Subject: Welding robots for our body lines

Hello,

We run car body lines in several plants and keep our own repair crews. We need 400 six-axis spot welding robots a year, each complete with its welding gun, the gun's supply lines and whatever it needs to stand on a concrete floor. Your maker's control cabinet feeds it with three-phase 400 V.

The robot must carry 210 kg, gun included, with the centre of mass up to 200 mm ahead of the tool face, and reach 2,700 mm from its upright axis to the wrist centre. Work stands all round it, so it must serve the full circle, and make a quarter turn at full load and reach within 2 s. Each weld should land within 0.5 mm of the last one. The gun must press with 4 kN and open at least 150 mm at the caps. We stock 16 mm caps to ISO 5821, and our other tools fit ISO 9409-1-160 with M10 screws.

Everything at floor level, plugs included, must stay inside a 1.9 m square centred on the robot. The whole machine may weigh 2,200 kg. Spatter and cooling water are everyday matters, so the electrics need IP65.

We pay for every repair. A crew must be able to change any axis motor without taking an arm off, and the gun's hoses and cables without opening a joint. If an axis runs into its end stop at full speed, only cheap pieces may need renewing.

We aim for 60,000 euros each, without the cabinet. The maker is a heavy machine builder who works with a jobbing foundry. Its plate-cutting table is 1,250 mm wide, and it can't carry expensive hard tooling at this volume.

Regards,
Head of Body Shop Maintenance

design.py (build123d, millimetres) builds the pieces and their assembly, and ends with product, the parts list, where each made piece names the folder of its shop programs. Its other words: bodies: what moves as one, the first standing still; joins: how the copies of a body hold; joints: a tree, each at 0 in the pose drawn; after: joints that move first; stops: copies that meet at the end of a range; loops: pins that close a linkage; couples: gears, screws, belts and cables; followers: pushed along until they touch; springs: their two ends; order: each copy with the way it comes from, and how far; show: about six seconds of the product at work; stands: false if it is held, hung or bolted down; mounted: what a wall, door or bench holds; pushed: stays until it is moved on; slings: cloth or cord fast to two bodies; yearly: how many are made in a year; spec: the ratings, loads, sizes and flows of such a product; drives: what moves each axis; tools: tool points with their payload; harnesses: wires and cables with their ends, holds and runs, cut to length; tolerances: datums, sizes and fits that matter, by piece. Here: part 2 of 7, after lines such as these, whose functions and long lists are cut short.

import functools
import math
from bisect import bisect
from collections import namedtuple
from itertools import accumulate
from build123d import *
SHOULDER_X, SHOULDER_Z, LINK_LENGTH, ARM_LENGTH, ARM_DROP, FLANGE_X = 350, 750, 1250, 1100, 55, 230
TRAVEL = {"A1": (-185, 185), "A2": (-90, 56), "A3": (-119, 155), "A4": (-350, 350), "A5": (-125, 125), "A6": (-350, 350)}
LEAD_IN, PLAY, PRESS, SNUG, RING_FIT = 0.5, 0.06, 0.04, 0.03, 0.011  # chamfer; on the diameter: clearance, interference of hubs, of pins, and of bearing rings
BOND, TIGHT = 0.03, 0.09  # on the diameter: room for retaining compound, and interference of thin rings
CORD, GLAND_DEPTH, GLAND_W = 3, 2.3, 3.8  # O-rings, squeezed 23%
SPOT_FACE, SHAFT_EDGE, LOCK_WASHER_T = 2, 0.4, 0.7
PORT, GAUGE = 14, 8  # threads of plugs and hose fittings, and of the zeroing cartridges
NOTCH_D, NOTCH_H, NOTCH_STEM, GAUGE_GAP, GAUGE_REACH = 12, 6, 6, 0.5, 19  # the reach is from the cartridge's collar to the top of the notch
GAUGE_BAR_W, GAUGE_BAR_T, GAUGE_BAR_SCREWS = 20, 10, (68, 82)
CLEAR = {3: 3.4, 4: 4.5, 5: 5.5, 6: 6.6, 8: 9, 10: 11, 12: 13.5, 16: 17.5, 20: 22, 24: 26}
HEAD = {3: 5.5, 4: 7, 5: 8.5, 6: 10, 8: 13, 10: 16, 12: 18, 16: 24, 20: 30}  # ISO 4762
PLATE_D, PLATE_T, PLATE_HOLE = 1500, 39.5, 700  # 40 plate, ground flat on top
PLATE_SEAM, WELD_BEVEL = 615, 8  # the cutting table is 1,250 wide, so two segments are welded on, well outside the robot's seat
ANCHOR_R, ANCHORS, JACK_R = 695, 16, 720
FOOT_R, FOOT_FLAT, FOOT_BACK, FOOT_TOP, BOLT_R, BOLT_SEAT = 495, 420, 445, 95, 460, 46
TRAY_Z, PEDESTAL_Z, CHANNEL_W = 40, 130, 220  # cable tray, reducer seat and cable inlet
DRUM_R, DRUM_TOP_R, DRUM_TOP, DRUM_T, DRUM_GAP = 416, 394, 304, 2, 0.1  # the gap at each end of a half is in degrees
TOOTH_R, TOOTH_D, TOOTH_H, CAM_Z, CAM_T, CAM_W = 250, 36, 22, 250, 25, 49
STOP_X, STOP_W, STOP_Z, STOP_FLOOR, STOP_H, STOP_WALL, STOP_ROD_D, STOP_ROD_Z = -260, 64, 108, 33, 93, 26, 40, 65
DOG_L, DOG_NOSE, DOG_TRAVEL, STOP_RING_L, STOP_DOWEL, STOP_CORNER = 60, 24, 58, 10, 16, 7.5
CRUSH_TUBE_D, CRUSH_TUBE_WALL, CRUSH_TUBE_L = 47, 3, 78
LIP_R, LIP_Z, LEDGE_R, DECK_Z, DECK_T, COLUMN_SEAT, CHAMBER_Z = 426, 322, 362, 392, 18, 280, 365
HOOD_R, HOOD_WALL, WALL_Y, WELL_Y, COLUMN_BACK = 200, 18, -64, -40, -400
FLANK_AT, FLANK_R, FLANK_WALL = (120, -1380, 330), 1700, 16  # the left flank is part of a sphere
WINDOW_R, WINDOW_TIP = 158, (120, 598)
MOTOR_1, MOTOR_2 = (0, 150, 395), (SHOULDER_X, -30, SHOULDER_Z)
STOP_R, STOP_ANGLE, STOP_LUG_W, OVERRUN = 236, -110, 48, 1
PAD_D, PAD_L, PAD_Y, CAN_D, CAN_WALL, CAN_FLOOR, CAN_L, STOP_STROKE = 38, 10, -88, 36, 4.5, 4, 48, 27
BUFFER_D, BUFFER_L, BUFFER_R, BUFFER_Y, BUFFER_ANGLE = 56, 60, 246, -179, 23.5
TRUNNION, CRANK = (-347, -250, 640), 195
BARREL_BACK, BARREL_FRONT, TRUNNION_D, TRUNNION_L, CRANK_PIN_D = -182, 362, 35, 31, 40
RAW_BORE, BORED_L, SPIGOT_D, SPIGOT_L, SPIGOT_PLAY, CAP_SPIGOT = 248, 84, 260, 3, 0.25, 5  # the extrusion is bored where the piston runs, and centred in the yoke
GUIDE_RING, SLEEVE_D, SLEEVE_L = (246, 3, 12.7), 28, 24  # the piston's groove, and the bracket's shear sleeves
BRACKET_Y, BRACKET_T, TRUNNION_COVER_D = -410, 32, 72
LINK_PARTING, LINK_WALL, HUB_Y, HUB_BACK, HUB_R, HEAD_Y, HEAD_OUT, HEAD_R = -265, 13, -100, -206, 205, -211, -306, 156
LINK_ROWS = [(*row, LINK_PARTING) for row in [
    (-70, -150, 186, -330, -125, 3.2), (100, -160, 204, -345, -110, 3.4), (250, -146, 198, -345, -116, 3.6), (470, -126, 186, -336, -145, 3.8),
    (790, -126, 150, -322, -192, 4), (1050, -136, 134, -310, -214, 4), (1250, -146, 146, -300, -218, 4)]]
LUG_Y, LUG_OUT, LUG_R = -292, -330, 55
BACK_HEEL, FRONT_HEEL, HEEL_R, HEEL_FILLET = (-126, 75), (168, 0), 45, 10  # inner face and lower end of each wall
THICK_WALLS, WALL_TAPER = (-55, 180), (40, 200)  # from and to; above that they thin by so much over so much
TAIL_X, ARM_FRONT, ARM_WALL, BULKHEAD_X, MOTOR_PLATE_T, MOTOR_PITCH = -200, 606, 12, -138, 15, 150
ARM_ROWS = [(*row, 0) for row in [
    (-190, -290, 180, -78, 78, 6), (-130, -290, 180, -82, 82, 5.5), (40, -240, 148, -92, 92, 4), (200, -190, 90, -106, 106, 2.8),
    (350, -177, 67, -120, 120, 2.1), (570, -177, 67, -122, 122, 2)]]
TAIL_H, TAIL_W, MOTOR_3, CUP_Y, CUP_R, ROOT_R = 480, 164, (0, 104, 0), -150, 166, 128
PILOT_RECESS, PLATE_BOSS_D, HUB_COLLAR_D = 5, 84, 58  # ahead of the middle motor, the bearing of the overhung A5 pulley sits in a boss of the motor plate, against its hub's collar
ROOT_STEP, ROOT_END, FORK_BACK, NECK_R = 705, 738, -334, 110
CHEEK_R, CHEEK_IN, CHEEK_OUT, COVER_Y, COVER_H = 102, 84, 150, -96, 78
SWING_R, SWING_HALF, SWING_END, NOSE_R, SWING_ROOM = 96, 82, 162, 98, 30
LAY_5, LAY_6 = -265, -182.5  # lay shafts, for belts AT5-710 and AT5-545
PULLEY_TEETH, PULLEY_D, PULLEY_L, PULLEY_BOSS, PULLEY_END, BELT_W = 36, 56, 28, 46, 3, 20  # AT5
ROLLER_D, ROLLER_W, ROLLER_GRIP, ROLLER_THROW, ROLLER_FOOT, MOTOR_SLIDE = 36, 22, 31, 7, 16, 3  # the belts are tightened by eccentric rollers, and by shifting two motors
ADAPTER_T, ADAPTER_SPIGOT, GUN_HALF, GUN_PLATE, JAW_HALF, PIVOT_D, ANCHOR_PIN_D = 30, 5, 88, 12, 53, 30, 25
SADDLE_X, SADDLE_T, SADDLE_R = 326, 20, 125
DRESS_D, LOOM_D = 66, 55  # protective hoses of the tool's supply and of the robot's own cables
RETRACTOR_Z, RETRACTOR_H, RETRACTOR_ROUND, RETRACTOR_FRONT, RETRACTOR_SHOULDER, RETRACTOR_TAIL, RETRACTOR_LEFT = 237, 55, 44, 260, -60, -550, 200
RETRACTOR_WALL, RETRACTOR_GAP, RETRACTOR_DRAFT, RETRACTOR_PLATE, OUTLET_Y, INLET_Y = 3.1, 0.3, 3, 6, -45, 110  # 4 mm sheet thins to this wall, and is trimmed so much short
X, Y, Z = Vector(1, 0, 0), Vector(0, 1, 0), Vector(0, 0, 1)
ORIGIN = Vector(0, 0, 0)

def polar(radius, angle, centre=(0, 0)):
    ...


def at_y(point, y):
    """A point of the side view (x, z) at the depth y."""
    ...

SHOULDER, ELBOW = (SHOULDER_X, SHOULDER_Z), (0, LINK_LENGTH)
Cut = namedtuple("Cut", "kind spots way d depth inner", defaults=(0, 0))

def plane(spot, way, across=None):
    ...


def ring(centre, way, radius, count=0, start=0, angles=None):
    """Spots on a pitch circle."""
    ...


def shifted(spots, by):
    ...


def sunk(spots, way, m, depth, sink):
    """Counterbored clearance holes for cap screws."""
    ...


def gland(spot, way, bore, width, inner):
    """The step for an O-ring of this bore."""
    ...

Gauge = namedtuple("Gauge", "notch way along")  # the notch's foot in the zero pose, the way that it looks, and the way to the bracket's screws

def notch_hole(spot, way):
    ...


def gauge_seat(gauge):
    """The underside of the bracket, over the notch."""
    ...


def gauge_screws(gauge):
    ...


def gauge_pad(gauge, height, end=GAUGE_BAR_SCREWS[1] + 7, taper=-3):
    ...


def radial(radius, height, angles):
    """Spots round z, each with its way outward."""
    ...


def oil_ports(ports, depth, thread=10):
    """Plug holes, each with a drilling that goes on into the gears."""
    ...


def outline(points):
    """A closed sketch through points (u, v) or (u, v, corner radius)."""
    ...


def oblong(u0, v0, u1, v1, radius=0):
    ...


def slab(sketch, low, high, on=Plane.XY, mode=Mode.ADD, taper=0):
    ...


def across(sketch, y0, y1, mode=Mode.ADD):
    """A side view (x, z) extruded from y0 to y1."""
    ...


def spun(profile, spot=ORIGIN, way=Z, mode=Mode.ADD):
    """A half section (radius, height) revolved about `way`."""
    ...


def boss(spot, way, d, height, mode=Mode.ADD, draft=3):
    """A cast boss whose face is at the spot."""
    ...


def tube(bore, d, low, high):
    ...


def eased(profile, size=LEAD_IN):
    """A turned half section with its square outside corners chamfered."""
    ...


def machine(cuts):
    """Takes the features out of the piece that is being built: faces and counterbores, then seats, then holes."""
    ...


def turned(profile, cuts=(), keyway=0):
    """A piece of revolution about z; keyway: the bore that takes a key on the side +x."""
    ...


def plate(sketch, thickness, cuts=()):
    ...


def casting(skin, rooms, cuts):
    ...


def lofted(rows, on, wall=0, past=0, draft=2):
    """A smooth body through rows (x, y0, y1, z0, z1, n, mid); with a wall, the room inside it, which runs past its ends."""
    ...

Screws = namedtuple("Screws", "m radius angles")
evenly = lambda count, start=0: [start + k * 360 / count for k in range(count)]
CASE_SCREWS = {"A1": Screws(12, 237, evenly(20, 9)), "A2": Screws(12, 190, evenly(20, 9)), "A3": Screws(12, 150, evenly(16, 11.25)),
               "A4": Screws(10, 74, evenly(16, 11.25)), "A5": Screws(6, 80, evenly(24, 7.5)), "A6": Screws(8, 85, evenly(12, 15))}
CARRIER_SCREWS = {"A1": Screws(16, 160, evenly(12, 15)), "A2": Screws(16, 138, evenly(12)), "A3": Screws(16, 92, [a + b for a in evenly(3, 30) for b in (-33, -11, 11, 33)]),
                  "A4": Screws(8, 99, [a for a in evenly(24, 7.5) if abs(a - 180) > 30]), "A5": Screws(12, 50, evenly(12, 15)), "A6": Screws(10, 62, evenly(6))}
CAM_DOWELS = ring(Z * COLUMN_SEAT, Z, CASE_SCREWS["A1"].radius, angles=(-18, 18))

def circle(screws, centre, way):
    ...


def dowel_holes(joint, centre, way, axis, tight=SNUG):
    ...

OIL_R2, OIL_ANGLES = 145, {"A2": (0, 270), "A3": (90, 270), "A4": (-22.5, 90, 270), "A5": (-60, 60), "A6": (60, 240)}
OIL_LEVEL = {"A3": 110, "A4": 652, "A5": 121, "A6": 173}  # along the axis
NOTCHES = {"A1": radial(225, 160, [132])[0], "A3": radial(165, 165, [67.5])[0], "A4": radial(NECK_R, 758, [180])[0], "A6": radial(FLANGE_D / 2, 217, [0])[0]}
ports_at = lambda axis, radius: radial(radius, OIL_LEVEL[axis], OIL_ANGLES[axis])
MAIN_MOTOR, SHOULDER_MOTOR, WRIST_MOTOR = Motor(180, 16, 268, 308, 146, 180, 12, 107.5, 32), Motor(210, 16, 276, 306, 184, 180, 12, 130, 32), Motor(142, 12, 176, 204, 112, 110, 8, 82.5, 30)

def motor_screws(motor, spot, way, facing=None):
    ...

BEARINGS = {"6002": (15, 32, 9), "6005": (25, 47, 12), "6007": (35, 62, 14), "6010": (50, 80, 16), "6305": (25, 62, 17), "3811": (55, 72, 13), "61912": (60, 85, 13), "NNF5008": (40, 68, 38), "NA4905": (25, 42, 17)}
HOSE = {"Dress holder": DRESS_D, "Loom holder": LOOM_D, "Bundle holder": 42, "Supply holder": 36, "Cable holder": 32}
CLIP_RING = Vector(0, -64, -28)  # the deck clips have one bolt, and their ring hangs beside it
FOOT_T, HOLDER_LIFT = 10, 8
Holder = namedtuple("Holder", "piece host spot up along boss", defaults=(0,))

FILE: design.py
def holder_feet(holder):
    if holder.piece not in HOSE:
        return [holder.spot]
    return [holder.spot + holder.up.cross(holder.along) * (side * (HOSE[holder.piece] / 2 + 13)) for side in (-1, 1)]


def holder_ring(piece):
    return Z * (HOSE[piece] / 2 + HOLDER_LIFT) if piece in HOSE else CLIP_RING


def hose_ring(centre, r):
    spun([(0, -18), (r + 7, -18), (r + 7, -11), (r + 5, -9), (r + 5, 9), (r + 7, 11), (r + 7, 18), (0, 18)], centre, X)
    spun([(0, -19), (r + 3, -19), (r - 0.05, -14), (r - 0.05, 14), (r + 3, 19), (0, 19)], centre, X, Mode.SUBTRACT)


def make_deck_clip():
    with BuildPart() as clip:
        slab(oblong(-14, CLIP_RING.Y, 14, 9, 8), 0, FOOT_T)
        hose_ring(CLIP_RING, DRESS_D / 2)
        machine([Cut("drill", [Z * FOOT_T], Z, CLEAR[6], FOOT_T)])
    return clip.part


def make_holder(piece):
    r = HOSE[piece] / 2
    with BuildPart() as holder:
        slab(oblong(-16, -r - 20, 16, r + 20, 8), 0, FOOT_T)
        slab(oblong(-14, -r + 4, 14, r - 4), FOOT_T, r)
        hose_ring(holder_ring(piece), r)
        machine([Cut("drill", holder_feet(Holder(piece, "", Z * FOOT_T, Z, X)), Z, CLEAR[6], FOOT_T)])
    return holder.part


def on_circle(piece, host, radius, angle, z, up, boss=0):
    return Holder(piece, host, Vector(*polar(radius, angle), z), up, Vector(*polar(1, angle + 90)), boss)


HOLDERS = {
    "tray dress": on_circle("Supply holder", "Base frame", 315, 217, TRAY_Z + 8, Z, 10),
    "tray loom": on_circle("Bundle holder", "Base frame", 320, 115, TRAY_Z + 8, Z, 10),
    "under dress": on_circle("Supply holder", "Column", 294, 209, DECK_Z - 30, -Z, 14),
    "under loom": on_circle("Bundle holder", "Column", 294, 105, DECK_Z - 30, -Z, 14),
    **{f"deck {k + 1}": on_circle("Deck clip", "Column", 342, angle, DECK_Z, Z) for k, angle in enumerate((92, 12, -20))},
    "well": Holder("Loom holder", "Column", Vector(-212, 10, DECK_Z + 10), Z, Vector(*polar(1, -80)), 12),
    "deck loom": Holder("Loom holder", "Column", Vector(60, -248, DECK_Z), Z, X),
    "link loom": Holder("Loom holder", "Link arm", Vector(64, -324, 1100), -Y, Z, 28),
    "link low": Holder("Dress holder", "Link arm", Vector(25, -352, 200), -Y, Z, 18),
    "link high": Holder("Dress holder", "Link arm", Vector(-45, -324, 1060), -Y, Z, 24),
    "arm dress": Holder("Dress holder", "Arm saddle", Vector(SADDLE_X + SADDLE_T, -182, 208), X, Y.rotate(Axis.X, -30)),
    "arm loom": Holder("Loom holder", "Arm saddle", Vector(SADDLE_X + SADDLE_T, -168, 95), X, Y),
    "arm top": Holder("Cable holder", "Arm housing", Vector(130, 18, 134), Z, -X, 40),
    "arm tail": Holder("Cable holder", "Arm housing", Vector(-168, 88, 60), Y, -X, 16),
    "inlet": Holder("Bundle holder", "Retractor tray", Vector(-128, INLET_Y, RETRACTOR_Z), Z, -X),
    "gun": Holder("Dress holder", "Mast head", Vector(ADAPTER_T / 2, 58, 312), Z, Vector(*polar(1, 95))),
}


def holder_bosses(host, mode=Mode.ADD):
    for holder in HOLDERS.values():
        if holder.host == host and holder.boss:
            for spot in holder_feet(holder):
                boss(spot, holder.up, 24, holder.boss, mode)


def holder_cuts(host, depth=12):
    return [Cut("tap", holder_feet(h), h.up, 6, depth) for h in HOLDERS.values() if h.host == host]


# ================================================================ floor plate and base
ANCHOR_SPOTS = ring(ORIGIN, Z, ANCHOR_R, ANCHORS, 180 / ANCHORS)
BOLT_SPOTS = ring(ORIGIN, Z, BOLT_R, angles=[a + b for a in evenly(4, 45) for b in (-7.5, 7.5)])
PIN_SPOTS = ring(ORIGIN, Z, BOLT_R, 2, 45)
FLOOR_HOLES = (("drill", ANCHOR_SPOTS, CLEAR[20]), ("tap", BOLT_SPOTS, 24), ("ream", PIN_SPOTS, 20 - SNUG), ("tap", ring(ORIGIN, Z, JACK_R, 4, 22.5), 16))


def floor_cuts(low, high, thickness):
    return [Cut(kind, [s + Z * thickness for s in spots if low < s.Y < high], Z, d, thickness) for kind, spots, d in FLOOR_HOLES]


def floor_strip(low, high, thickness):
    with BuildPart() as floor:
        spun(tube(PLATE_HOLE, PLATE_D, 0, thickness))
        slab(oblong(-PLATE_D, low, PLATE_D, high), 0, thickness, mode=Mode.INTERSECT)
        machine(floor_cuts(low, high, thickness))
    return floor.part


def make_floor_plate():
    return floor_strip(-PLATE_SEAM, PLATE_SEAM, PLATE_T)


def make_floor_segment():
    with BuildPart() as segment:
        add(floor_strip(PLATE_SEAM, PLATE_D, PLATE_T))
        slab(outline([(PLATE_SEAM, PLATE_T - WELD_BEVEL), (PLATE_SEAM + WELD_BEVEL, PLATE_T), (PLATE_SEAM, PLATE_T)]), -PLATE_D / 2, PLATE_D / 2, Plane.YZ, Mode.SUBTRACT)
    return segment.part


def make_flat_sided_pin(d, held, free):
    """It locates across x only, so the pins' spacing may be out by a hundredth of its diameter."""
    with BuildPart() as pin:
        spun(eased([(0, -held), (d / 2, -held), (d / 2, 0), (0.4975 * d, 0), (0.4975 * d, free), (0, free)]))
        for side in (-1, 1):
            slab(outline([(side * x * d / 20, y * d / 20) for x, y in ((1.5, -11), (11, -11), (11, 11), (1.5, 11), (7.5, 0))]), 0, free, mode=Mode.SUBTRACT)
    return pin.part


STOP_HALF = DOG_TRAVEL + DOG_L / 2 + STOP_RING_L + CRUSH_TUBE_L + STOP_WALL
STOP_SCREWS, STOP_DOWELS = ([Vector(0, y, STOP_FLOOR) for y in row] for row in ((-78, -20, 20, 78), (-49, 49)))
STOP_BLOCK_CUTS = [*sunk(STOP_SCREWS, Z, 16, STOP_FLOOR, 17), Cut("ream", STOP_DOWELS, Z, STOP_DOWEL, STOP_FLOOR), *[Cut("seat", [way * STOP_HALF + Z * STOP_ROD_Z], way, STOP_ROD_D, STOP_WALL) for way in (Y, -Y)]]
DOG_CUTS = [Cut("seat", [Vector(0, DOG_L / 2, STOP_ROD_Z)], Y, STOP_ROD_D + PLAY, DOG_L), Cut("sink", [Vector(STOP_W / 2, 0, 48)], X, 76, 5)]  # the recess lets the zero notch of A1 pass
CAM_ANGLES = [a for a in CASE_SCREWS["A1"].angles if abs(a - 180) > 150]
CAM_SCREWS = ring(Vector(-TOOTH_R, 0, -CAM_T), Z, CASE_SCREWS["A1"].radius, angles=CAM_ANGLES)
CAM_CUTS = [*sunk(CAM_SCREWS, -Z, 12, CAM_T, 15), Cut("ream", shifted(CAM_DOWELS, -Vector(TOOTH_R, 0, COLUMN_SEAT + CAM_T)), -Z, STOP_DOWEL, CAM_T)]


def make_stop_block():
    side = [(STOP_HALF, 0), (STOP_HALF, STOP_H), (STOP_HALF - STOP_WALL, STOP_H), (STOP_HALF - STOP_WALL, STOP_FLOOR, STOP_CORNER)]
    with BuildPart() as block:
        slab(outline(side + [(-y, *rest) for y, *rest in side[::-1]]), -STOP_W / 2, STOP_W / 2, Plane.YZ)
        machine(STOP_BLOCK_CUTS)
    return block.part


def make_stop_dog():
    """Its flat foot keeps it upright."""
    side = [(DOG_L / 2, STOP_FLOOR + 0.2, 2), (DOG_L / 2, STOP_H, 2), (DOG_NOSE / 2, STOP_H - 2, 7.5), (DOG_NOSE / 2, CAM_Z - CAM_T - 2 - STOP_Z, 2)]
    with BuildPart() as dog:
        slab(outline(side + [(-y, *rest) for y, *rest in side[::-1]]), -STOP_W / 2, STOP_W / 2, Plane.YZ)
        machine(DOG_CUTS)
    return dog.part


def make_crush_tube():
    with BuildPart() as length:
        spun(tube(CRUSH_TUBE_D - 2 * CRUSH_TUBE_WALL, CRUSH_TUBE_D, 0, CRUSH_TUBE_L))
    return length.part


def make_stop_cam():
    """It lies under the reducer's flange, on four of its screws."""
    with BuildPart() as cam:
        with BuildSketch():
            SlotArc(Edge.make_circle(TOOTH_R, Plane(X * -TOOTH_R), -28, 28), CAM_W)
        extrude(amount=-CAM_T)
        spun(tube(0, TOOTH_D, -CAM_T - TOOTH_H, -CAM_T))
        machine(CAM_CUTS)
    return cam.part


O_RINGS = {"base": (Z * PEDESTAL_Z, Z, 150, CORD), "A1": (Z * COLUMN_SEAT, -Z, 410, GLAND_W),
           "A2": (at_y(SHOULDER, WALL_Y + 4), -Y, 80, CORD), "A3": (Y * CUP_Y, -Y, 270, GLAND_W)}  # at the reducers' wet faces
DRUM_SLOPE = (DRUM_R - DRUM_TOP_R) / (DRUM_TOP - FOOT_TOP)
DRUM_ANGLES = [half + a for half in evenly(2) for a in (30, 70, 110, 150)]
DRUM_WAYS = [Vector(*polar(1, a), DRUM_SLOPE).normalized() for a in DRUM_ANGLES]
DRUM_SPOTS = ring(Z * (FOOT_TOP + 14), Z, DRUM_R - 14 * DRUM_SLOPE, angles=DRUM_ANGLES)
BOX_SPOTS = [Vector(-FOOT_BACK, y, z) for y in (-150, 150) for z in (32, 62)]
BOLT_POCKET, POCKET_Z = 54, BOLT_SEAT + SPOT_FACE
BASE_DRAINS = Cut("drill", ring(Z * TRAY_Z, Z, 250, angles=[a for a in evenly(8) if a != 180]), Z, 8, 17)  # they also take the fixture's screws
STOP_AT, GAUGE_1 = Vector(STOP_X, 0, STOP_Z), Gauge(*NOTCHES["A1"], -Z)
PLINTH_SPOTS, PLINTH_DOWELS = (shifted(spots, STOP_AT - Z * STOP_FLOOR) for spots in (STOP_SCREWS, STOP_DOWELS))
SUMP_ANGLE, SUMP_R = 120, 70.5  # the oil of A1 drains inside the O-ring, and out through the pedestal
SUMP_PORT = radial(215, 109, [SUMP_ANGLE])[0]
BASE_CUTS = [BASE_DRAINS, Cut("pad", [ORIGIN], -Z, 2 * FOOT_R, 0, 800), Cut("pad", [Z * (PEDESTAL_Z + 4)], Z, 420, 0, 380), Cut("seat", [Z * (PEDESTAL_Z + 4)], Z, 390, 4, 110),
             gland(*O_RINGS["base"], 110), Cut("seat", [Z * (PEDESTAL_Z - GLAND_DEPTH)], Z, 130, 12, 110),
             *sunk(circle(CARRIER_SCREWS["A1"], Z * 98, Z), -Z, 16, 32, 2),
             Cut("sink", BOLT_SPOTS, -Z, CLEAR[24], POCKET_Z + 1), Cut("sink", shifted(BOLT_SPOTS, Z * POCKET_Z), Z, 46, SPOT_FACE), Cut("ream", PIN_SPOTS, -Z, 20, POCKET_Z),
             Cut("tap", BOX_SPOTS, -X, 8, 16), *[Cut("tap", [spot], way, 6, 11) for spot, way in zip(DRUM_SPOTS, DRUM_WAYS)], *holder_cuts("Base frame"),
             Cut("pad", PLINTH_SPOTS, Z, 80), Cut("tap", PLINTH_SPOTS, Z, 16, 32), Cut("ream", PLINTH_DOWELS, Z, STOP_DOWEL - SNUG, 27), gauge_screws(GAUGE_1),
             Cut("tap", [SUMP_PORT[0]], SUMP_PORT[1], PORT, 14), Cut("blind", [SUMP_PORT[0]], SUMP_PORT[1], 12.25, 146), Cut("drill", [Vector(*polar(SUMP_R, SUMP_ANGLE), PEDESTAL_Z - GLAND_DEPTH)], Z, 6, 18)]


def bolt_pockets():
    """Four recesses in the foot, open to the rim, each for two bolts."""
    with BuildSketch() as pockets, PolarLocations(0, 4, 45):
        add(oblong(BOLT_R - BOLT_POCKET / 2 - 4, -92, FOOT_R + 50, 92, BOLT_POCKET / 2))
    return pockets.sketch


@functools.cache
def base_skin():
    rim = FOOT_TOP + 28
    with BuildPart() as skin:
        spun([(0, 0), (FOOT_R, 0), (FOOT_R - 2, 44, 10), (DRUM_R + 16, FOOT_TOP, 10), (DRUM_R - 0.12, FOOT_TOP), (DRUM_R - 0.12 - 28 * DRUM_SLOPE, rim), (DRUM_R - 23, rim, 4),
              (DRUM_R - 28, TRAY_Z, 22), (222, TRAY_Z, 12), (210, PEDESTAL_Z + 4), (0, PEDESTAL_Z + 4)])
        for side in (-1, 1):
            slab(outline([(side * (FOOT_FLAT + 3), 0), (side * 520, 0), (side * 520, rim), (side * (FOOT_FLAT - 1), rim)]), -FOOT_R, FOOT_R, Plane.YZ, Mode.SUBTRACT)
        slab(oblong(-520, -300, -FOOT_BACK, 300), 0, rim, mode=Mode.SUBTRACT)
        slab(outline([(-CHANNEL_W / 2, TRAY_Z + 1, 10), (CHANNEL_W / 2, TRAY_Z + 1, 10), (CHANNEL_W / 2 + 4, rim + 1), (-CHANNEL_W / 2 - 4, rim + 1)]), -520, -340, Plane.YZ, Mode.SUBTRACT)
        for pocket in bolt_pockets().faces():
            slab(pocket, POCKET_Z, FOOT_TOP + 1, mode=Mode.SUBTRACT, taper=-2)
        slab(oblong(STOP_X - 25, -98, STOP_X + 25, 98, 20), STOP_Z, TRAY_Z - 2, taper=-2)
        slab(oblong(STOP_X, -40, -200, 40), STOP_Z - 8, TRAY_Z - 2, taper=-2)
        gauge_pad(GAUGE_1, 32, GAUGE_1.notch.Z - TRAY_Z + 6)
        slab(oblong(190, -13, SUMP_PORT[0].dot(SUMP_PORT[1]), 13), TRAY_Z, SUMP_PORT[0].Z + 13, plane(ORIGIN, Z, SUMP_PORT[1]))
        holder_bosses("Base frame")
    return skin.part


@functools.cache
def base_rooms():
    """The hollow pedestal, and the recess under the tray between eight ribs"""
    with BuildPart() as rooms:
        spun([(226, -4), (400, -4), (398, TRAY_Z - 16, 8), (228, TRAY_Z - 16, 8)])
        with BuildSketch(Plane.XY.offset(4)), PolarLocations(310, 8, 22.5):
            Rectangle(220, 16)
        extrude(amount=TRAY_Z, mode=Mode.SUBTRACT)
        spun([(0, -4), (230, -4), (230, 4), (204, 4), (192, 98, 12), (58, 98), (58, PEDESTAL_Z + 10), (0, PEDESTAL_Z + 10)])
    return rooms.part


def make_base_frame():
    return casting(base_skin(), base_rooms(), BASE_CUTS)


def make_drum():
    """One of two halves, which come off sideways and lay the cable loops open."""
    out, up = polar(DRUM_T, math.degrees(math.atan(DRUM_SLOPE)))
    wall = outline([(DRUM_R, FOOT_TOP), (DRUM_R + out, FOOT_TOP + up), (DRUM_TOP_R + out, DRUM_TOP + up), (DRUM_TOP_R, DRUM_TOP)])
    with BuildPart() as drum:
        revolve(Rot(0, 0, DRUM_GAP) * (Plane.XZ * wall), Axis.Z, 180 - 2 * DRUM_GAP)
        machine(DRUM_CUTS)
    return drum.part


DRUM_CUTS = [Cut("drill", [spot + way * 3], way, CLEAR[6] + 0.4, 5) for spot, way in zip(DRUM_SPOTS, DRUM_WAYS) if spot.Y > 0]

# ================================================================ column
BRACKET_SPOTS = [Vector(x, BRACKET_Y, 452) for x in (-345, -205)]
COVER_SPOTS = [Vector(COLUMN_BACK, y, z) for y, z in ((-42, 425), (125, 425), (200, 530), (190, 622), (-42, 622))]
ABUTMENTS = [(plane(at_y(SHOULDER, 0), -Y, at_y(polar(1, STOP_ANGLE + end + side * OVERRUN), 0)), side) for end, side in zip(TRAVEL["A2"], (-1, 1))]
ABUTMENT_FACE = STOP_LUG_W / 2 + PAD_L + CAN_L
STOP_PADS = [(frame.from_local_coords((STOP_R, side * ABUTMENT_FACE, -PAD_Y)), frame.y_dir * -side) for frame, side in ABUTMENTS]
NOTCH_2 = at_y(polar(STOP_R, STOP_ANGLE), WALL_Y - 10)
GAUGE_2 = NOTCH_2 + at_y(SHOULDER, NOTCH_H + GAUGE_REACH)
RATING_WAY = (Vector(-182, 276, 566) - Vector(FLANK_AT)).normalized()
RATING_AT, RATING_PLATE = Vector(FLANK_AT) + RATING_WAY * (FLANK_R + 1), (-52, -48, 52, 48, 4)
LIFTING_SPOTS = [Vector(x, y, z) for x in (82, -70) for y, z in ((320, 470), (298, 648))]
COLUMN_PLUGS = [(Vector(-122, 20, DECK_Z + 3), Z), (Vector(-40, -130, DECK_Z + 3), Z)]
HOOD_SCREWS = [(at_y(polar(HOOD_R + 2, a, SHOULDER), y), at_y(polar(1, a), 0)) for a, y in ((116, 120), (128, 170))]
LEDGE_SCREW = Vector(-150, 310, DECK_Z)
MOTOR_1_PAD, MOTOR_2_PAD = 188, 304
MOTOR_PADS = [Cut("pad", [MOTOR_1], Z, 252), Cut("sink", [MOTOR_1], Z, MAIN_MOTOR.pilot, 5), Cut("pad", [MOTOR_2], Y, MOTOR_2_PAD + 2)]
COLUMN_EARTH = Vector(-165, 95, DECK_Z)
DECK_HOLES = [Cut("tap", motor_screws(MAIN_MOTOR, MOTOR_1, Z), Z, 12, 22), Cut("tap", [COLUMN_EARTH], Z, 6, 12), *holder_cuts("Column", DECK_T),
              *[Cut("tap", [s], w, PORT, 32) for s, w in COLUMN_PLUGS], *[Cut("tap", [s], w, 10, HOOD_WALL + 3) for s, w in HOOD_SCREWS], Cut("tap", [LEDGE_SCREW], Z, 8, DECK_T), *[Cut("tap", [s], w, 8, 16) for s, w in STOP_PADS],
              Cut("tap", [GAUGE_2], Y, GAUGE, GAUGE_2.Y - WALL_Y)]
COLUMN_CUTS = [
    Cut("pad", [Z * COLUMN_SEAT], -Z, 506, 0, 400), gland(*O_RINGS["A1"], 400), Cut("seat", [Z * (COLUMN_SEAT + GLAND_DEPTH)], -Z, 410, 8 - GLAND_DEPTH, 400),
    Cut("tap", circle(CASE_SCREWS["A1"], Z * COLUMN_SEAT, Z), -Z, 12, 24), Cut("ream", CAM_DOWELS, -Z, STOP_DOWEL - SNUG, 22),
    *MOTOR_PADS, *DECK_HOLES, Cut("seat", shifted([MOTOR_1], Z * -5), Z, 72, 10, 50), Cut("seat", [Z * CHAMBER_Z], -Z, 108, 14, 60),
    Cut("pad", [at_y(SHOULDER, WALL_Y)], -Y, 396, 0, 300), Cut("seat", [at_y(SHOULDER, WALL_Y)], -Y, 310, 4, 50), gland(*O_RINGS["A2"], 50),
    Cut("drill", circle(CARRIER_SCREWS["A2"], at_y(SHOULDER, WALL_Y + 4), -Y), -Y, CLEAR[16], 34),
    Cut("seat", [MOTOR_2], Y, 180, 5, 50), Cut("seat", shifted([MOTOR_2], Y * -5), Y, 72, 10, 50), Cut("tap", motor_screws(SHOULDER_MOTOR, MOTOR_2, Y), Y, 12, 22),
    Cut("pad", [at_y(TRUNNION, -90)], -Y, 90), Cut("seat", [at_y(TRUNNION, -90)], -Y, 39, 34),
    Cut("pad", BRACKET_SPOTS, -Y, 56), Cut("sink", BRACKET_SPOTS, -Y, SLEEVE_D, SLEEVE_L / 2 + 0.5), Cut("tap", BRACKET_SPOTS, -Y, 16, 36),
    Cut("tap", COVER_SPOTS, -X, 6, 12), Cut("tap", LIFTING_SPOTS, Y, 16, 24)]


def flank_ball(less=0):
    return Solid.make_sphere(FLANK_R - less, Plane(origin=FLANK_AT, x_dir=-Y, z_dir=Z))


def hose_relief(more=0):
    """The left front corner is drawn in over the hose."""
    inner = LEDGE_R - 14 - more
    shape = outline([(inner, DECK_Z - 20), (520, DECK_Z - 20), (520, DECK_Z + 70 + more), (inner, DECK_Z + 6 + more)])
    revolve(Rot(0, 0, 25) * (Plane.XZ * shape), Axis.Z, 50, mode=Mode.SUBTRACT)


def hood_window(more=0):
    """The egg round the shoulder motor."""
    tip = Vector(WINDOW_TIP) - Vector(SHOULDER)
    way, half = math.degrees(math.atan2(tip.Y, tip.X)), math.degrees(math.acos(WINDOW_R / tip.length))
    point = polar(tip.length * (1 + more / WINDOW_R), way, SHOULDER)
    with BuildSketch() as egg:
        with BuildLine():
            rim = ThreePointArc(*[polar(WINDOW_R + more, way + a, SHOULDER) for a in (half, 180, -half)])
            Polyline(rim @ 1, point, rim @ 0)
        make_face()
        fillet(egg.vertices().sort_by_distance((*point, 0))[0], 36 + more)
    return egg.sketch


def column_side():
    """The side view of the walls: round the hood, down the back of the right wall and round the trunnion's cross tube."""
    chin, nape, saddle = polar(HOOD_R, -44, SHOULDER), polar(HOOD_R, 112, SHOULDER), polar(53, 95, TRUNNION[::2])
    with BuildSketch() as side:
        with BuildLine():
            ThreePointArc(chin, polar(HOOD_R, 30, SHOULDER), nape)
            Spline(nape, (130, 882), (-60, 790), (-210, 722), saddle, tangents=(polar(1, 202), polar(1, 185)))
            ThreePointArc(saddle, polar(53, 140, TRUNNION[::2]), (COLUMN_BACK, TRUNNION[2]))
            Polyline((COLUMN_BACK, TRUNNION[2]), (COLUMN_BACK, DECK_Z - 12), (268, DECK_Z - 12), chin)
        make_face()
    return side.sketch

@functools.cache
def column_skin():
    with BuildPart() as skin:
        across(column_side(), WALL_Y, 340)
        add(flank_ball(), mode=Mode.INTERSECT)
        fillet([e for e in skin.faces().filter_by(GeomType.SPHERE)[0].edges() if e.center().Z > DECK_Z], 14)
        hose_relief()
        spun([(0, COLUMN_SEAT), (253, COLUMN_SEAT), (255, LIP_Z - 12), (LIP_R, LIP_Z - 12, 4), (LIP_R, LIP_Z, 4), (LEDGE_R + 2, LIP_Z, 20), (LEDGE_R, DECK_Z, 10), (0, DECK_Z)])
        slab(outline([(-425, BRACKET_Y + 2), (-120, BRACKET_Y + 2), (-60, -330), (-250, -200), (-345, -60), (COLUMN_BACK + 4, -60)]), DECK_Z - 34, DECK_Z - 2)  # outrigger
        across(outline([(-425, DECK_Z - 34), (-170, DECK_Z - 34, 80), (-80, LIP_Z - 8), (118, LIP_Z - 8), (118, LIP_Z + 4), (20, LIP_Z + 14, 200), (-150, 484, 60), (-425, 484, 12)]), BRACKET_Y + 2, BRACKET_Y + 36)
        for spot in BRACKET_SPOTS:
            boss(spot, -Y, 56, 6)
        boss(at_y(TRUNNION, -90), -Y, 90, 28, draft=8)
        for frame, side in ABUTMENTS:
            crest = [(STOP_R + 22, ABUTMENT_FACE, 4), (STOP_R + 6, 120, 20), (178, 156, 10)]
            for points, low, high in (([(STOP_R - 22, ABUTMENT_FACE, 4), *crest, (160, 146, 4)], -WALL_Y - 4, PAD_D / 2 - PAD_Y), ([(176, 0), (STOP_R + 22, 52, 20), *crest, (100, 160)], -WELL_Y - 10, -WALL_Y - 1)):
                slab(outline([(u, side * v, *corner) for u, v, *corner in points]), low, high, frame)
        slab(oblong(*RATING_PLATE), -8, 0, plane(RATING_AT, RATING_WAY, Z.cross(RATING_WAY)))
        for low, high in zip(LIFTING_SPOTS[::2], LIFTING_SPOTS[1::2]):  # ribs and bosses for the fork-lift pockets
            slab(outline([(250, DECK_Z - 4), (low.Y + 1, DECK_Z - 4), (low.Y - 3, low.Z + 30), (high.Y - 4, high.Z), (250, high.Z)]), low.X - 25, low.X + 25, Plane.YZ)
            boss(low, Y, 40, 24)
            boss(high, Y, 40, 30)
        boss(at_y(polar(HOOD_R + 5, 92, SHOULDER), 20), at_y(polar(1, 92), 0), 76, 14, draft=12)
        boss(*COLUMN_PLUGS[1], 30, 14)
        boss(*HOOD_SCREWS[0], 24, 8, draft=30)
        holder_bosses("Column")
    return skin.part


@functools.cache
def column_rooms():
    neck = polar(HOOD_R, 152, SHOULDER)
    with BuildPart() as rooms:
        with BuildSketch() as well:  # open at the top between hood and cross tube
            add(outline([(COLUMN_BACK + 18, DECK_Z, 12), (254, DECK_Z, 12), (478, 624), (SHOULDER_X, 720), (SHOULDER_X, 1000), (TRUNNION[0], 1000), (TRUNNION[0], 620), (COLUMN_BACK + 18, 620)]))
            with Locations(TRUNNION[::2]):
                Circle(52, mode=Mode.SUBTRACT)
            with BuildSketch(mode=Mode.SUBTRACT):
                with Locations(SHOULDER):
                    Circle(HOOD_R)
                add(oblong(0, 715, 600, 1000), mode=Mode.INTERSECT)
            with Locations(SHOULDER):
                Circle(HOOD_R - HOOD_WALL)
        across(well.sketch, WELL_Y, 340)
        add(flank_ball(FLANK_WALL), mode=Mode.INTERSECT)
        hose_relief(FLANK_WALL)
        with BuildSketch() as scoop:  # the left wall is lower than the right
            with BuildLine():
                Spline(neck, (83, 772), (-61, 705), (-204, 668), (TRUNNION[0], 660))
                Polyline((TRUNNION[0], 660), (TRUNNION[0], 1000), (SHOULDER_X, 1000), (SHOULDER_X, neck[1]), neck)
            make_face()
            with Locations(SHOULDER):
                Circle(HOOD_R, mode=Mode.SUBTRACT)
            with Locations(TRUNNION[::2]):
                Circle(52, mode=Mode.SUBTRACT)
        across(scoop.sketch, 100, 340)
        across(hood_window(), 120, 340)
        boss(MOTOR_2, Y, MOTOR_2_PAD, 12, Mode.SUBTRACT, 20)
        slab(oblong(*[side * MOTOR_1_PAD / 2 for side in (-1, -1, 1, 1)], 26), -5, 0, plane(MOTOR_1, Z), Mode.SUBTRACT)
        boss(*COLUMN_PLUGS[0], 30, 5, Mode.SUBTRACT)
        for spot, way in HOOD_SCREWS:
            boss(spot, way, 24, 8, Mode.SUBTRACT, 20)
        blend = outline([(HOOD_R - 4, WELL_Y - 3), (HOOD_R + 36, WELL_Y - 3), (HOOD_R - 1, WELL_Y - 1, 30), (HOOD_R - 4, WELL_Y + 38)])  # from the hood into the right wall
        start = at_y(polar(1, 188), 0)
        revolve(Plane(origin=at_y(SHOULDER, 0), x_dir=start, z_dir=start.cross(Y)) * blend, Axis(at_y(SHOULDER, 0), Y), 90, mode=Mode.SUBTRACT)
        for spot in LIFTING_SPOTS:
            boss(spot - Y * 42, -Y, 36, 30, Mode.SUBTRACT)
        spun(tube(0, 72, -20, 190), at_y(TRUNNION, 0), Y)  # the cross tube is hollow and open below
        across(oblong(TRUNNION[0] - 25, 570, TRUNNION[0] + 25, TRUNNION[2]), -20, 190)
        slab(outline([(-25, 445, 15), (105, 445, 15), (175, 535, 15), (175, 580, 15), (-25, 580, 15)]), COLUMN_BACK - 5, COLUMN_BACK + 30, Plane.YZ)  # hand hole
        across(oblong(COLUMN_BACK - 20, DECK_Z + 1, -288, 492, 10), 150, 340)  # the dress pack leaves here
        across(oblong(-172, DECK_Z + 1, -112, DECK_Z + 27, 12), 250, 340)  # the well drains here
        with BuildSketch() as riser:  # both hoses come up through the deck
            SlotArc(Edge.make_circle(296, start_angle=126, end_angle=192), 84)
        slab(riser.sketch, 340, DECK_Z + 70)
        spun([(0, COLUMN_SEAT - 6), (200, COLUMN_SEAT - 6), (200, 300), (222, 322), (222, CHAMBER_Z, 10), (34, CHAMBER_Z), (34, DECK_Z + 5), (0, DECK_Z + 5)])  # gear chamber
        spun([(256, LIP_Z - 14), (LEDGE_R - 10, LIP_Z - 14), (LEDGE_R - 12, DECK_Z - DECK_T, 10), (238, DECK_Z - DECK_T, 10), (238, 332)])
        spun(tube(0, 56, -40, 2), MOTOR_1, Z)
        spun(tube(0, 56, -40, 2), MOTOR_2, Y)
        boss(GAUGE_2, -Y, 36, 12, draft=20)
        across(oblong(-252, DECK_Z + 4, -140, DECK_Z + 80, 36), WALL_Y - 10, WELL_Y + 10)  # the robot's cables leave here
        holder_bosses("Column", Mode.SUBTRACT)
    return rooms.part


def make_column():
    return casting(column_skin(), column_rooms(), COLUMN_CUTS)


COLUMN_COVER_CUTS = [Cut("drill", [Vector(s.Y, s.Z, 3) for s in COVER_SPOTS], Z, CLEAR[6], 3)]


def make_column_cover():
    return plate(outline([(-58, 408, 12), (140, 408, 12), (140, 500, 12), (218, 500, 12), (204, 638, 12), (-58, 638, 12)]), 3, COLUMN_COVER_CUTS)


def make_rating_plate():
    return plate(oblong(*RATING_PLATE), 1)


BRACKET_CUTS = [Cut("seat", [at_y(TRUNNION, BRACKET_Y)], Y, 39, BRACKET_T, 39), Cut("sink", [at_y(TRUNNION, BRACKET_Y - BRACKET_T)], -Y, TRUNNION_COVER_D + 0.5, SPOT_FACE),
                Cut("drill", BRACKET_SPOTS, Y, CLEAR[16], BRACKET_T), Cut("sink", BRACKET_SPOTS, Y, SLEEVE_D, SLEEVE_L / 2 + 0.5), Cut("sink", shifted(BRACKET_SPOTS, Y * -BRACKET_T), -Y, 34, 1)]


@functools.cache
def bracket_skin():
    shape = lambda less: outline([(-432 + less, 420 + less, 14), (-130 - 2 * less, 420 + less, 14), (-376, 782 - 2 * less, 62 - less)])
    with BuildPart() as skin:
        loft([Plane.XZ.offset(-BRACKET_Y) * shape(0), Plane.XZ.offset(BRACKET_T - BRACKET_Y) * shape(2)], ruled=True)
    return skin.part


def make_trunnion_cover():
    with BuildPart() as cover:
        spun(tube(0, TRUNNION_COVER_D, 0, SPOT_FACE))
    return cover.part


def make_trunnion_bracket():
    return casting(bracket_skin(), None, BRACKET_CUTS)


# ================================================================ link arm
LINK_PLANE = Plane(origin=ORIGIN, x_dir=Z, z_dir=Y)
CRANK_AT, HEAD_FLOOR, HEAD_RECESS = (-CRANK, 0), -250, 244
KEEPER_SPOT = Vector(-CRANK + 12, LUG_OUT, 30)
LINK_BOSSES = [Vector(70, y, z) for y, z in ((-340, 548), (-333, 708))]
GAUGE_3 = Gauge(plane(at_y(ELBOW, 0), -Y).from_local_coords(NOTCHES["A3"][0]), plane(ORIGIN, -Y).from_local_coords(NOTCHES["A3"][1]), -Y)
LINK_TOOLING = [Cut("drill", ring(Y * (HUB_BACK - 1), -Y, 120, angles=(10, 215, 237, 259, 281, 303, 325, 347)), -Y, 8, 18), Cut("drill", [at_y(ELBOW, HEAD_FLOOR)], -Y, 8, 29)]  # for the fixture
LINK_PLUG_HOLES = Cut("drill", ring(Y * (HUB_BACK - 1), -Y, OIL_R2, angles=OIL_ANGLES["A2"]), -Y, 24, 18)
LINK_CUTS = [
    *LINK_TOOLING, Cut("pad", [Y * HUB_Y], Y, 2 * HUB_R, 0, 336), Cut("seat", [Y * HUB_Y], Y, 344, 40, 344), Cut("tap", circle(CASE_SCREWS["A2"], Y * HUB_Y, -Y), Y, 12, 24),
    Cut("pad", [at_y(ELBOW, HEAD_Y)], Y, 290, 0, 220), Cut("seat", [at_y(ELBOW, HEAD_Y)], Y, 230, 4, 44), *sunk(circle(CARRIER_SCREWS["A3"], at_y(ELBOW, HEAD_FLOOR), -Y), -Y, 16, 40, 5),
    Cut("pad", [at_y(CRANK_AT, LUG_OUT)], -Y, 90), Cut("seat", [at_y(CRANK_AT, LUG_OUT)], -Y, CRANK_PIN_D, 50), Cut("sink", [at_y(CRANK_AT, LUG_OUT)], -Y, CRANK_PIN_D, 160),
    Cut("tap", [KEEPER_SPOT], -Y, 8, 16),
    Cut("tap", LINK_BOSSES, -Y, 8, 12), gauge_screws(GAUGE_3), notch_hole(NOTCH_2, Y), LINK_PLUG_HOLES, *holder_cuts("Link arm")]
LINK_HUB = [(0, HUB_Y), (HUB_R, HUB_Y), (HUB_R + 5, HUB_BACK, 14), (0, HUB_BACK)]
LINK_HEAD = [(0, HEAD_Y), (HEAD_R - 2, HEAD_Y, 8), (HEAD_R, LINK_PARTING), (HEAD_R - 2, HEAD_OUT, 12), (0, HEAD_OUT)]


def elbow_lug():
    """Two striking plates for the buffers of A3 and the web between them, about the elbow's axis."""
    half = 180 - (TRAVEL["A3"][1] - TRAVEL["A3"][0]) / 2 - OVERRUN - BUFFER_ANGLE
    side = [(Vector(BUFFER_R + out, -behind).rotate(Axis.Z, half), radius) for out, behind, radius in ((-4, 20, 5), (-31, 20, 4), (-31, 0, 4), (31, 0, 4), (31, 20, 4), (12, 20, 5))]
    return outline([(p.X, way * p.Y, radius) for way in (1, -1) for p, radius in side[::way]])


@functools.cache
def link_skin():
    with BuildPart() as skin:
        add(lofted(LINK_ROWS, LINK_PLANE))
        spun(LINK_HUB, ORIGIN, Y)
        spun(LINK_HEAD, at_y(ELBOW, 0), Y)
        boss(at_y(ELBOW, HEAD_Y - 11), -Y, 50, 12, Mode.SUBTRACT)
        across(outline([(-100, 380), (-CRANK - 80, -LUG_R, LUG_R), (-60, -LUG_R), (-60, 380)]), LUG_Y + 10, LUG_OUT + 3)  # outer cheek of the crank
        boss(at_y(CRANK_AT, LUG_OUT), -Y, 90, 8)
        boss(at_y(CRANK_AT, -150), Y, 96, 55.5)
        slab(oblong(STOP_R - 50, -28, STOP_R + 22, 28, 9), 0, -88, plane(Y * (HUB_Y - 10), Y, at_y(polar(1, STOP_ANGLE), 0)), taper=-2)  # stop lug
        slab(oblong(-22, -STOP_LUG_W / 2, 18, STOP_LUG_W / 2, 6), 0, -40, plane(NOTCH_2, Y, at_y(polar(1, STOP_ANGLE), 0)), taper=-1.5)
        slab(elbow_lug(), 0, -70, plane(at_y(ELBOW, CUP_Y - 3), Y, -Z), taper=-1.5)
        for spot in LINK_BOSSES:
            slab(oblong(-11, -11, 11, 11, 10), 0, -20, plane(spot, -Y), taper=-3)
        slab(oblong(-26, -36, 26, 36, 6), 0, -16, plane(Vector(62, -343, 380), -Y))  # cast pad on the outer face
        with BuildSketch(plane(at_y(tuple(gauge_seat(GAUGE_3)), LINK_PARTING), GAUGE_3.way, Y)):
            add(outline([(-12, -12), (0, -13), (40, -11), (40, 11), (0, 13), (-12, 12)]))
        extrude(amount=-30, taper=-3)
        slab(outline([(x, LINK_PARTING + y) for x, y in ((-16, 0), (16, 0), (14, 28), (-14, 28))]), LINK_LENGTH + HEAD_R - 8, LINK_LENGTH + HEAD_R + 1)  # gate pad
        holder_bosses("Link arm")
    return skin.part


def wall_heel(end):
    """The lower end of a wall, seen from the front, where it runs out into the hub's back."""
    toe, top = end - HEEL_R - 5, end + HEEL_R
    return outline([(HUB_BACK + 10, top), (-360, top), (-360, end), (HUB_BACK, end, HEEL_R), (HUB_BACK, toe), (HUB_BACK + 10, toe)])


@functools.cache
def link_rooms():
    (back, eye_room), (front, lip), (low, high), (out, up) = BACK_HEEL, FRONT_HEEL, THICK_WALLS, WALL_TAPER
    wall = lambda x, side: [(x, low), (x, high, up), (x + side * out, high + up), (x + side * out, LINK_LENGTH + HEAD_R)]
    with BuildPart() as rooms:
        across(outline(wall(front, 1) + wall(back, -1)[::-1]), -90, -360)  # between the thick walls
        spun([(0, -90), (HUB_R - 6, -90), (HUB_R - 6, HUB_BACK - 1, 2 * HEEL_FILLET), (0, HUB_BACK - 1)], ORIGIN, Y, Mode.SUBTRACT)
        fillet([e for e in rooms.edges(Select.NEW) if e.center().Z > low + 1 and e.center().Y < HUB_Y], HEEL_FILLET)
        add(lofted(LINK_ROWS, LINK_PLANE, LINK_WALL, -20), mode=Mode.INTERSECT)
        spun(tube(0, 2 * HEAD_R - 30, HEAD_OUT, HEAD_Y), at_y(ELBOW, 0), Y, Mode.SUBTRACT)
        across(outline([(-125, -240), (-125, 62, 130), (150, 62, 140), (250, -70), (250, -240)]), HUB_BACK - 1, -360)  # the mouth
        across(outline([(-300, -240), (0, -240), (0, 0), (-120, 20), (-120, eye_room), (-165, eye_room), (-300, 330)]), HUB_BACK - 1, LUG_Y)  # room for the rod eye
        slab(wall_heel(eye_room), back - out, back, Plane.YZ, Mode.SUBTRACT)
        slab(wall_heel(lip), front, front + out, Plane.YZ, Mode.SUBTRACT)
        spun([(0, HUB_Y + 6), (168, HUB_Y + 6), (168, HUB_Y - 32), (176, HUB_Y - 40), (176, HUB_BACK + 16, 3), (0, HUB_BACK + 16)], ORIGIN, Y)
        spun([(0, HEAD_FLOOR), (HEAD_RECESS / 2 - 4, HEAD_FLOOR, 8), (HEAD_RECESS / 2, HEAD_OUT - 14), (0, HEAD_OUT - 14)], at_y(ELBOW, 0), Y)
        across(oblong(28, 760, 104, 1010, 36), -285, -345)  # the cables leave here
    return rooms.part


def make_link_arm():
    return casting(link_skin(), link_rooms(), LINK_CUTS)


# ================================================================ arm
def on_shafts(x, y=0, z=0):
    return Vector(x, y, z - ARM_DROP)


ROOT_SCREWS = Screws(8, 118, evenly(16, 11.25))
TAIL_SPOTS = [on_shafts(TAIL_X, y, z) for y in (-72, 72) for z in (-170, -110, 110, 170)]
HATCH, HATCH_Y, HATCH_T = (-197, -ARM_DROP - 114, -135, 73 - ARM_DROP), 86, 2  # the motor belts are hooked on and their tension is measured through it
HATCH_SPOTS = [Vector(x, HATCH_Y, z) for x in (-172, -146) for z in (HATCH[1] + 7, HATCH[3] - 7)]
STOP_BOSS_D, STOP_HEAD_ANGLE = 64, sum(TRAVEL["A3"]) / 2
STOP_HEAD = at_y(polar(BUFFER_R, STOP_HEAD_ANGLE), BUFFER_Y - BUFFER_D / 2 - 1)
BUFFER_FRAMES = [(plane(Y * BUFFER_Y, -Y, at_y(polar(1, STOP_HEAD_ANGLE + side * BUFFER_ANGLE), 0)), side) for side in (-1, 1)]
BUFFER_SEATS = [(frame.from_local_coords((BUFFER_R, -side * BUFFER_L)), frame.y_dir * side) for frame, side in BUFFER_FRAMES]
ARM_TOP, ARM_SIDE, CORE_PLUG_X, CORE_PLUG_D = 190, 134, 400, 76
ARM_TOP_SPOTS = [Vector(x, y, ARM_TOP) for x in (-165, -85) for y in (-38, 38)]
ARM_SIDE_SPOTS = [on_shafts(x, ARM_SIDE, z) for x in (180, 290) for z in (-36, 36)]
ARM_PAD_SPOTS = [on_shafts(x, 125, z) for x in (468, 508) for z in (-34, 0, 34)]
ARM_PLUGS = [(at_y(polar(CUP_R + 6, a), -OIL_LEVEL["A3"]), at_y(polar(1, a), 0)) for a in OIL_ANGLES["A3"]]
ARM_TOOLING = [Cut("drill", [on_shafts(x, way.Y * TAIL_W / 2, z) for x in (-168, -150) for z in (-160, 170)], way, 6, 26) for way in (Y, -Y)]  # for the fixture, then plugged
ARM_PORTS = oil_ports(ARM_PLUGS, 38, 14)
TAIL_PAD = Cut("pad", [on_shafts(TAIL_X)], -X, TAIL_H + 40)
ARM_CUTS = [
    *ARM_TOOLING, Cut("pad", [on_shafts(ARM_FRONT)], X, 2 * ROOT_R, 0, 196), Cut("seat", [on_shafts(ARM_FRONT)], X, 208, 8, 196), Cut("tap", circle(ROOT_SCREWS, on_shafts(ARM_FRONT), X), X, 8, 20),
    TAIL_PAD, Cut("tap", TAIL_SPOTS, -X, 6, 16), Cut("tap", HATCH_SPOTS, Y, 5, 11), Cut("seat", [on_shafts(BULKHEAD_X)], -X, 62 + BOND, 14, 50),
    Cut("pad", [MOTOR_3], Y, 252, 0, 90), Cut("seat", [MOTOR_3], Y, 180, 5, 90), Cut("tap", motor_screws(MAIN_MOTOR, MOTOR_3, Y), Y, 12, 24),
    Cut("pad", [Y * CUP_Y], -Y, 2 * CUP_R, 0, 262), gland(*O_RINGS["A3"], 262), Cut("seat", [Y * (CUP_Y + GLAND_DEPTH)], -Y, 270, 58 - GLAND_DEPTH, 54),
    Cut("tap", circle(CASE_SCREWS["A3"], Y * CUP_Y, -Y), -Y, 12, 28),
    Cut("seat", [Y * -92], -Y, 80 + BOND, 16, 54), Cut("seat", [Y * -76], -Y, 72, 9, 54),
    *[Cut("tap", [spot], way, 10, 20) for spot, way in BUFFER_SEATS], Cut("pad", ARM_TOP_SPOTS, Z, 26), Cut("tap", ARM_TOP_SPOTS, Z, 8, 16),
    Cut("pad", ARM_SIDE_SPOTS, Y, 26), Cut("tap", ARM_SIDE_SPOTS, Y, 8, 16), Cut("tap", ARM_PAD_SPOTS, Y, 8, 8), *ARM_PORTS, *holder_cuts("Arm housing")]


def tail_face(less=0):
    return oblong(less - TAIL_W / 2, less - TAIL_H / 2 - ARM_DROP, TAIL_W / 2 - less, TAIL_H / 2 - ARM_DROP - less, 22)


@functools.cache
def arm_skin():
    with BuildPart() as skin:
        add(lofted(ARM_ROWS, Plane.XZ))
        slab(tail_face(), TAIL_X, TAIL_X + 24, Plane.YZ)
        spun([(0, 546), (ROOT_R - 10, 546), (ROOT_R, 558), (ROOT_R, ARM_FRONT), (0, ARM_FRONT)], on_shafts(0), X)
        spun([(0, SADDLE_X - 12), (SADDLE_R - 10, SADDLE_X - 12), (SADDLE_R, SADDLE_X - 2), (SADDLE_R, SADDLE_X + SADDLE_T + 1), (0, SADDLE_X + SADDLE_T + 1)], on_shafts(0), X)
        boss(MOTOR_3, Y, 252, 100, draft=4)
        spun([(0, CUP_Y), (CUP_R, CUP_Y), (CUP_R + 2, -84, 40), (CUP_R - 50, -20), (0, -20)], ORIGIN, Y)
        boss(STOP_HEAD, -Y, STOP_BOSS_D, 200)
        head = [frame.from_local_coords((BUFFER_R + out * side * (BUFFER_D / 2 + 6), -side * BUFFER_L)) for frame, side in BUFFER_FRAMES for out in (1, -1)]
        across(outline([(corner.X, corner.Z, 4) for corner in head]), STOP_HEAD.Y, CUP_Y + 2)
        slab(oblong(CUP_R - 20, -28, BUFFER_R, 28), 0, 110, plane(Y * (CUP_Y + 4), Y, at_y(tuple(STOP_HEAD), 0)))  # web from the stop to the cup
        for spot in ARM_TOP_SPOTS:
            boss(spot, Z, 26, 34)
        for spot in ARM_SIDE_SPOTS:
            boss(spot, Y, 26, 36)
        across(oblong(*HATCH, 7), 70, HATCH_Y)
        across(oblong(452, -ARM_DROP - 50, 524, -ARM_DROP + 50, 8), 104, 125)
        boss(on_shafts(CORE_PLUG_X, 124), Y, CORE_PLUG_D + 16, 18, draft=10)
        for spot, way in ARM_PLUGS:
            boss(spot, way, 30, 12)
        holder_bosses("Arm housing")
    return skin.part


@functools.cache
def arm_rooms():
    """Belt chamber behind the bulkhead, and the hollow ahead of it"""
    with BuildPart() as rooms:
        add(lofted(ARM_ROWS, Plane.XZ, ARM_WALL, -4))
        across(oblong(TAIL_X, -320, BULKHEAD_X + 20, 220), -130, 130, Mode.SUBTRACT)
        boss(Y * -62, Y, 110, 60, Mode.SUBTRACT, 20)
        boss(Y * -78, Y, 294, 60, Mode.SUBTRACT)
        boss(Y * 72, -Y, 246, 60, Mode.SUBTRACT)
        slab(oblong(-60, -ARM_DROP - 205, 60, 205 - ARM_DROP, 40), TAIL_X - 6, BULKHEAD_X, Plane.YZ)
        across(oblong(HATCH[0] + 8, HATCH[1] + 14, HATCH[2] - 8, HATCH[3] - 14, 10), 50, HATCH_Y + 6)
        spun(tube(0, 54, BULKHEAD_X - 2, BULKHEAD_X + 24), on_shafts(0), X)
        spun(tube(0, 200, 540, ARM_FRONT + 6), on_shafts(0), X)
        spun(tube(0, 96, 60, MOTOR_3[1] + 6), ORIGIN, Y)
        spun(tube(0, 58, -100, -55), ORIGIN, Y)
        spun(tube(0, CORE_PLUG_D, 90, 130), on_shafts(CORE_PLUG_X), Y)
        spun([(0, 66), (17, 66, 12), (24, 184, 8), (0, 184)], STOP_HEAD, Y)
    return rooms.part


def make_arm_housing():
    return casting(arm_skin(), arm_rooms(), ARM_CUTS)


def make_belt_hatch():
    return plate(oblong(*HATCH, 7), HATCH_T, [Cut("drill", [Vector(s.X, s.Z, HATCH_T) for s in HATCH_SPOTS], Z, CLEAR[5], HATCH_T)])


MOTOR_SPOTS = [Vector(0, k * MOTOR_PITCH, MOTOR_PLATE_T) for k in (-1, 0, 1)]
PLATE_BOSS_H = PILOT_RECESS + BEARINGS["3811"][2] - MOTOR_PLATE_T
MOTOR_PLATE_CUTS = [Cut("seat", MOTOR_SPOTS[::2], Z, WRIST_MOTOR.pilot + MOTOR_SLIDE, MOTOR_PLATE_T), Cut("seat", MOTOR_SPOTS[1:2], Z, WRIST_MOTOR.pilot, PILOT_RECESS),
                    Cut("seat", [Z * (MOTOR_PLATE_T - PILOT_RECESS)], Z, BEARINGS["3811"][1] + BOND, BEARINGS["3811"][2]), Cut("tap", [p for s in MOTOR_SPOTS for p in motor_screws(WRIST_MOTOR, s, Z)], Z, 8, MOTOR_PLATE_T),
                    *sunk([Vector(s.Y, s.Z + ARM_DROP, MOTOR_PLATE_T) for s in TAIL_SPOTS], Z, 6, MOTOR_PLATE_T, 7)]


def make_motor_plate():
    with BuildPart() as piece:
        slab(oblong(-TAIL_W / 2, -TAIL_H / 2, TAIL_W / 2, TAIL_H / 2, 22), 0, MOTOR_PLATE_T)
        spun(tube(0, PLATE_BOSS_D, -PLATE_BOSS_H, 0))
        machine(MOTOR_PLATE_CUTS)
    return piece.part


# ================================================================ wrist
ROOT = [(50, 622), (96, 622), (96, ARM_FRONT - 6), (104 - SPIGOT_PLAY / 2, ARM_FRONT - 6), (104 - SPIGOT_PLAY / 2, ARM_FRONT), (ROOT_R, ARM_FRONT), (ROOT_R, ROOT_STEP - 12), (NECK_R, ROOT_STEP),
        (NECK_R, ROOT_END), (91, ROOT_END), (90, ROOT_END - 3), (90, 640), (50, 640)]
GAUGE_4 = Gauge(*NOTCHES["A4"], -Z)
ROOT_FLAT = Cut("pad", [gauge_seat(GAUGE_4) - Z * (sum(GAUGE_BAR_SCREWS) / 2)], GAUGE_4.way, 38, 4)
ROOT_CUTS = [Cut("sink", circle(ROOT_SCREWS, Z * ROOT_STEP, Z), Z, HEAD[8] + 1.5, 44), Cut("drill", circle(ROOT_SCREWS, Z * ARM_FRONT, Z), -Z, CLEAR[8], 56),
             Cut("drill", circle(CASE_SCREWS["A4"], Z * 622, Z), -Z, CLEAR[10], 18), dowel_holes("A4 case", Z * 640, Z, Z, 0),
             *oil_ports(ports_at("A4", ROOT_R), 39), ROOT_FLAT, gauge_screws(GAUGE_4)]


def make_wrist_root():
    return turned(ROOT, ROOT_CUTS)


CARTRIDGES = [LAY_5, LAY_6, 0]
CARTRIDGE_SCREWS = Screws(5, 35.5, evenly(4, 45))
WRIST_COVER_SPOTS = [(x, z) for x in (-270, -205, -140, -75, -10) for z in (-63, 63)] + [(58, -28), (58, 28)]
ROLLER_SPOTS = {body: Vector(x, COVER_Y, (PULLEY_D - ROLLER_D) / 2 + ROLLER_THROW) for body, x in (("A5 roller", -116), ("A6 roller", -68))}
FORK_GAUGE, NOTCH_5 = Vector(-116, CHEEK_OUT, 0), Vector(-116, SWING_HALF - NOTCH_H, 0)
GAUGE_PLATE, GAUGE_PLATE_T, GAUGE_PLATE_HOLES = (-13, -30, 12, 30, 10), 2, (-20, 20)
GAUGE_PLATE_AT = FORK_GAUGE - Y * GAUGE_PLATE_T
GAUGE_PLATE_SPOTS = [GAUGE_PLATE_AT + Z * z for z in GAUGE_PLATE_HOLES]
FORK_PLUGS = [(Vector(-262, 0, 105 * way.Z), way) for way in (Z, -Z)]
CHEEK_PLUGS = [(at_y(polar(CHEEK_R, a), OIL_LEVEL["A5"]), at_y(polar(1, a), 0)) for a in OIL_ANGLES["A5"]]
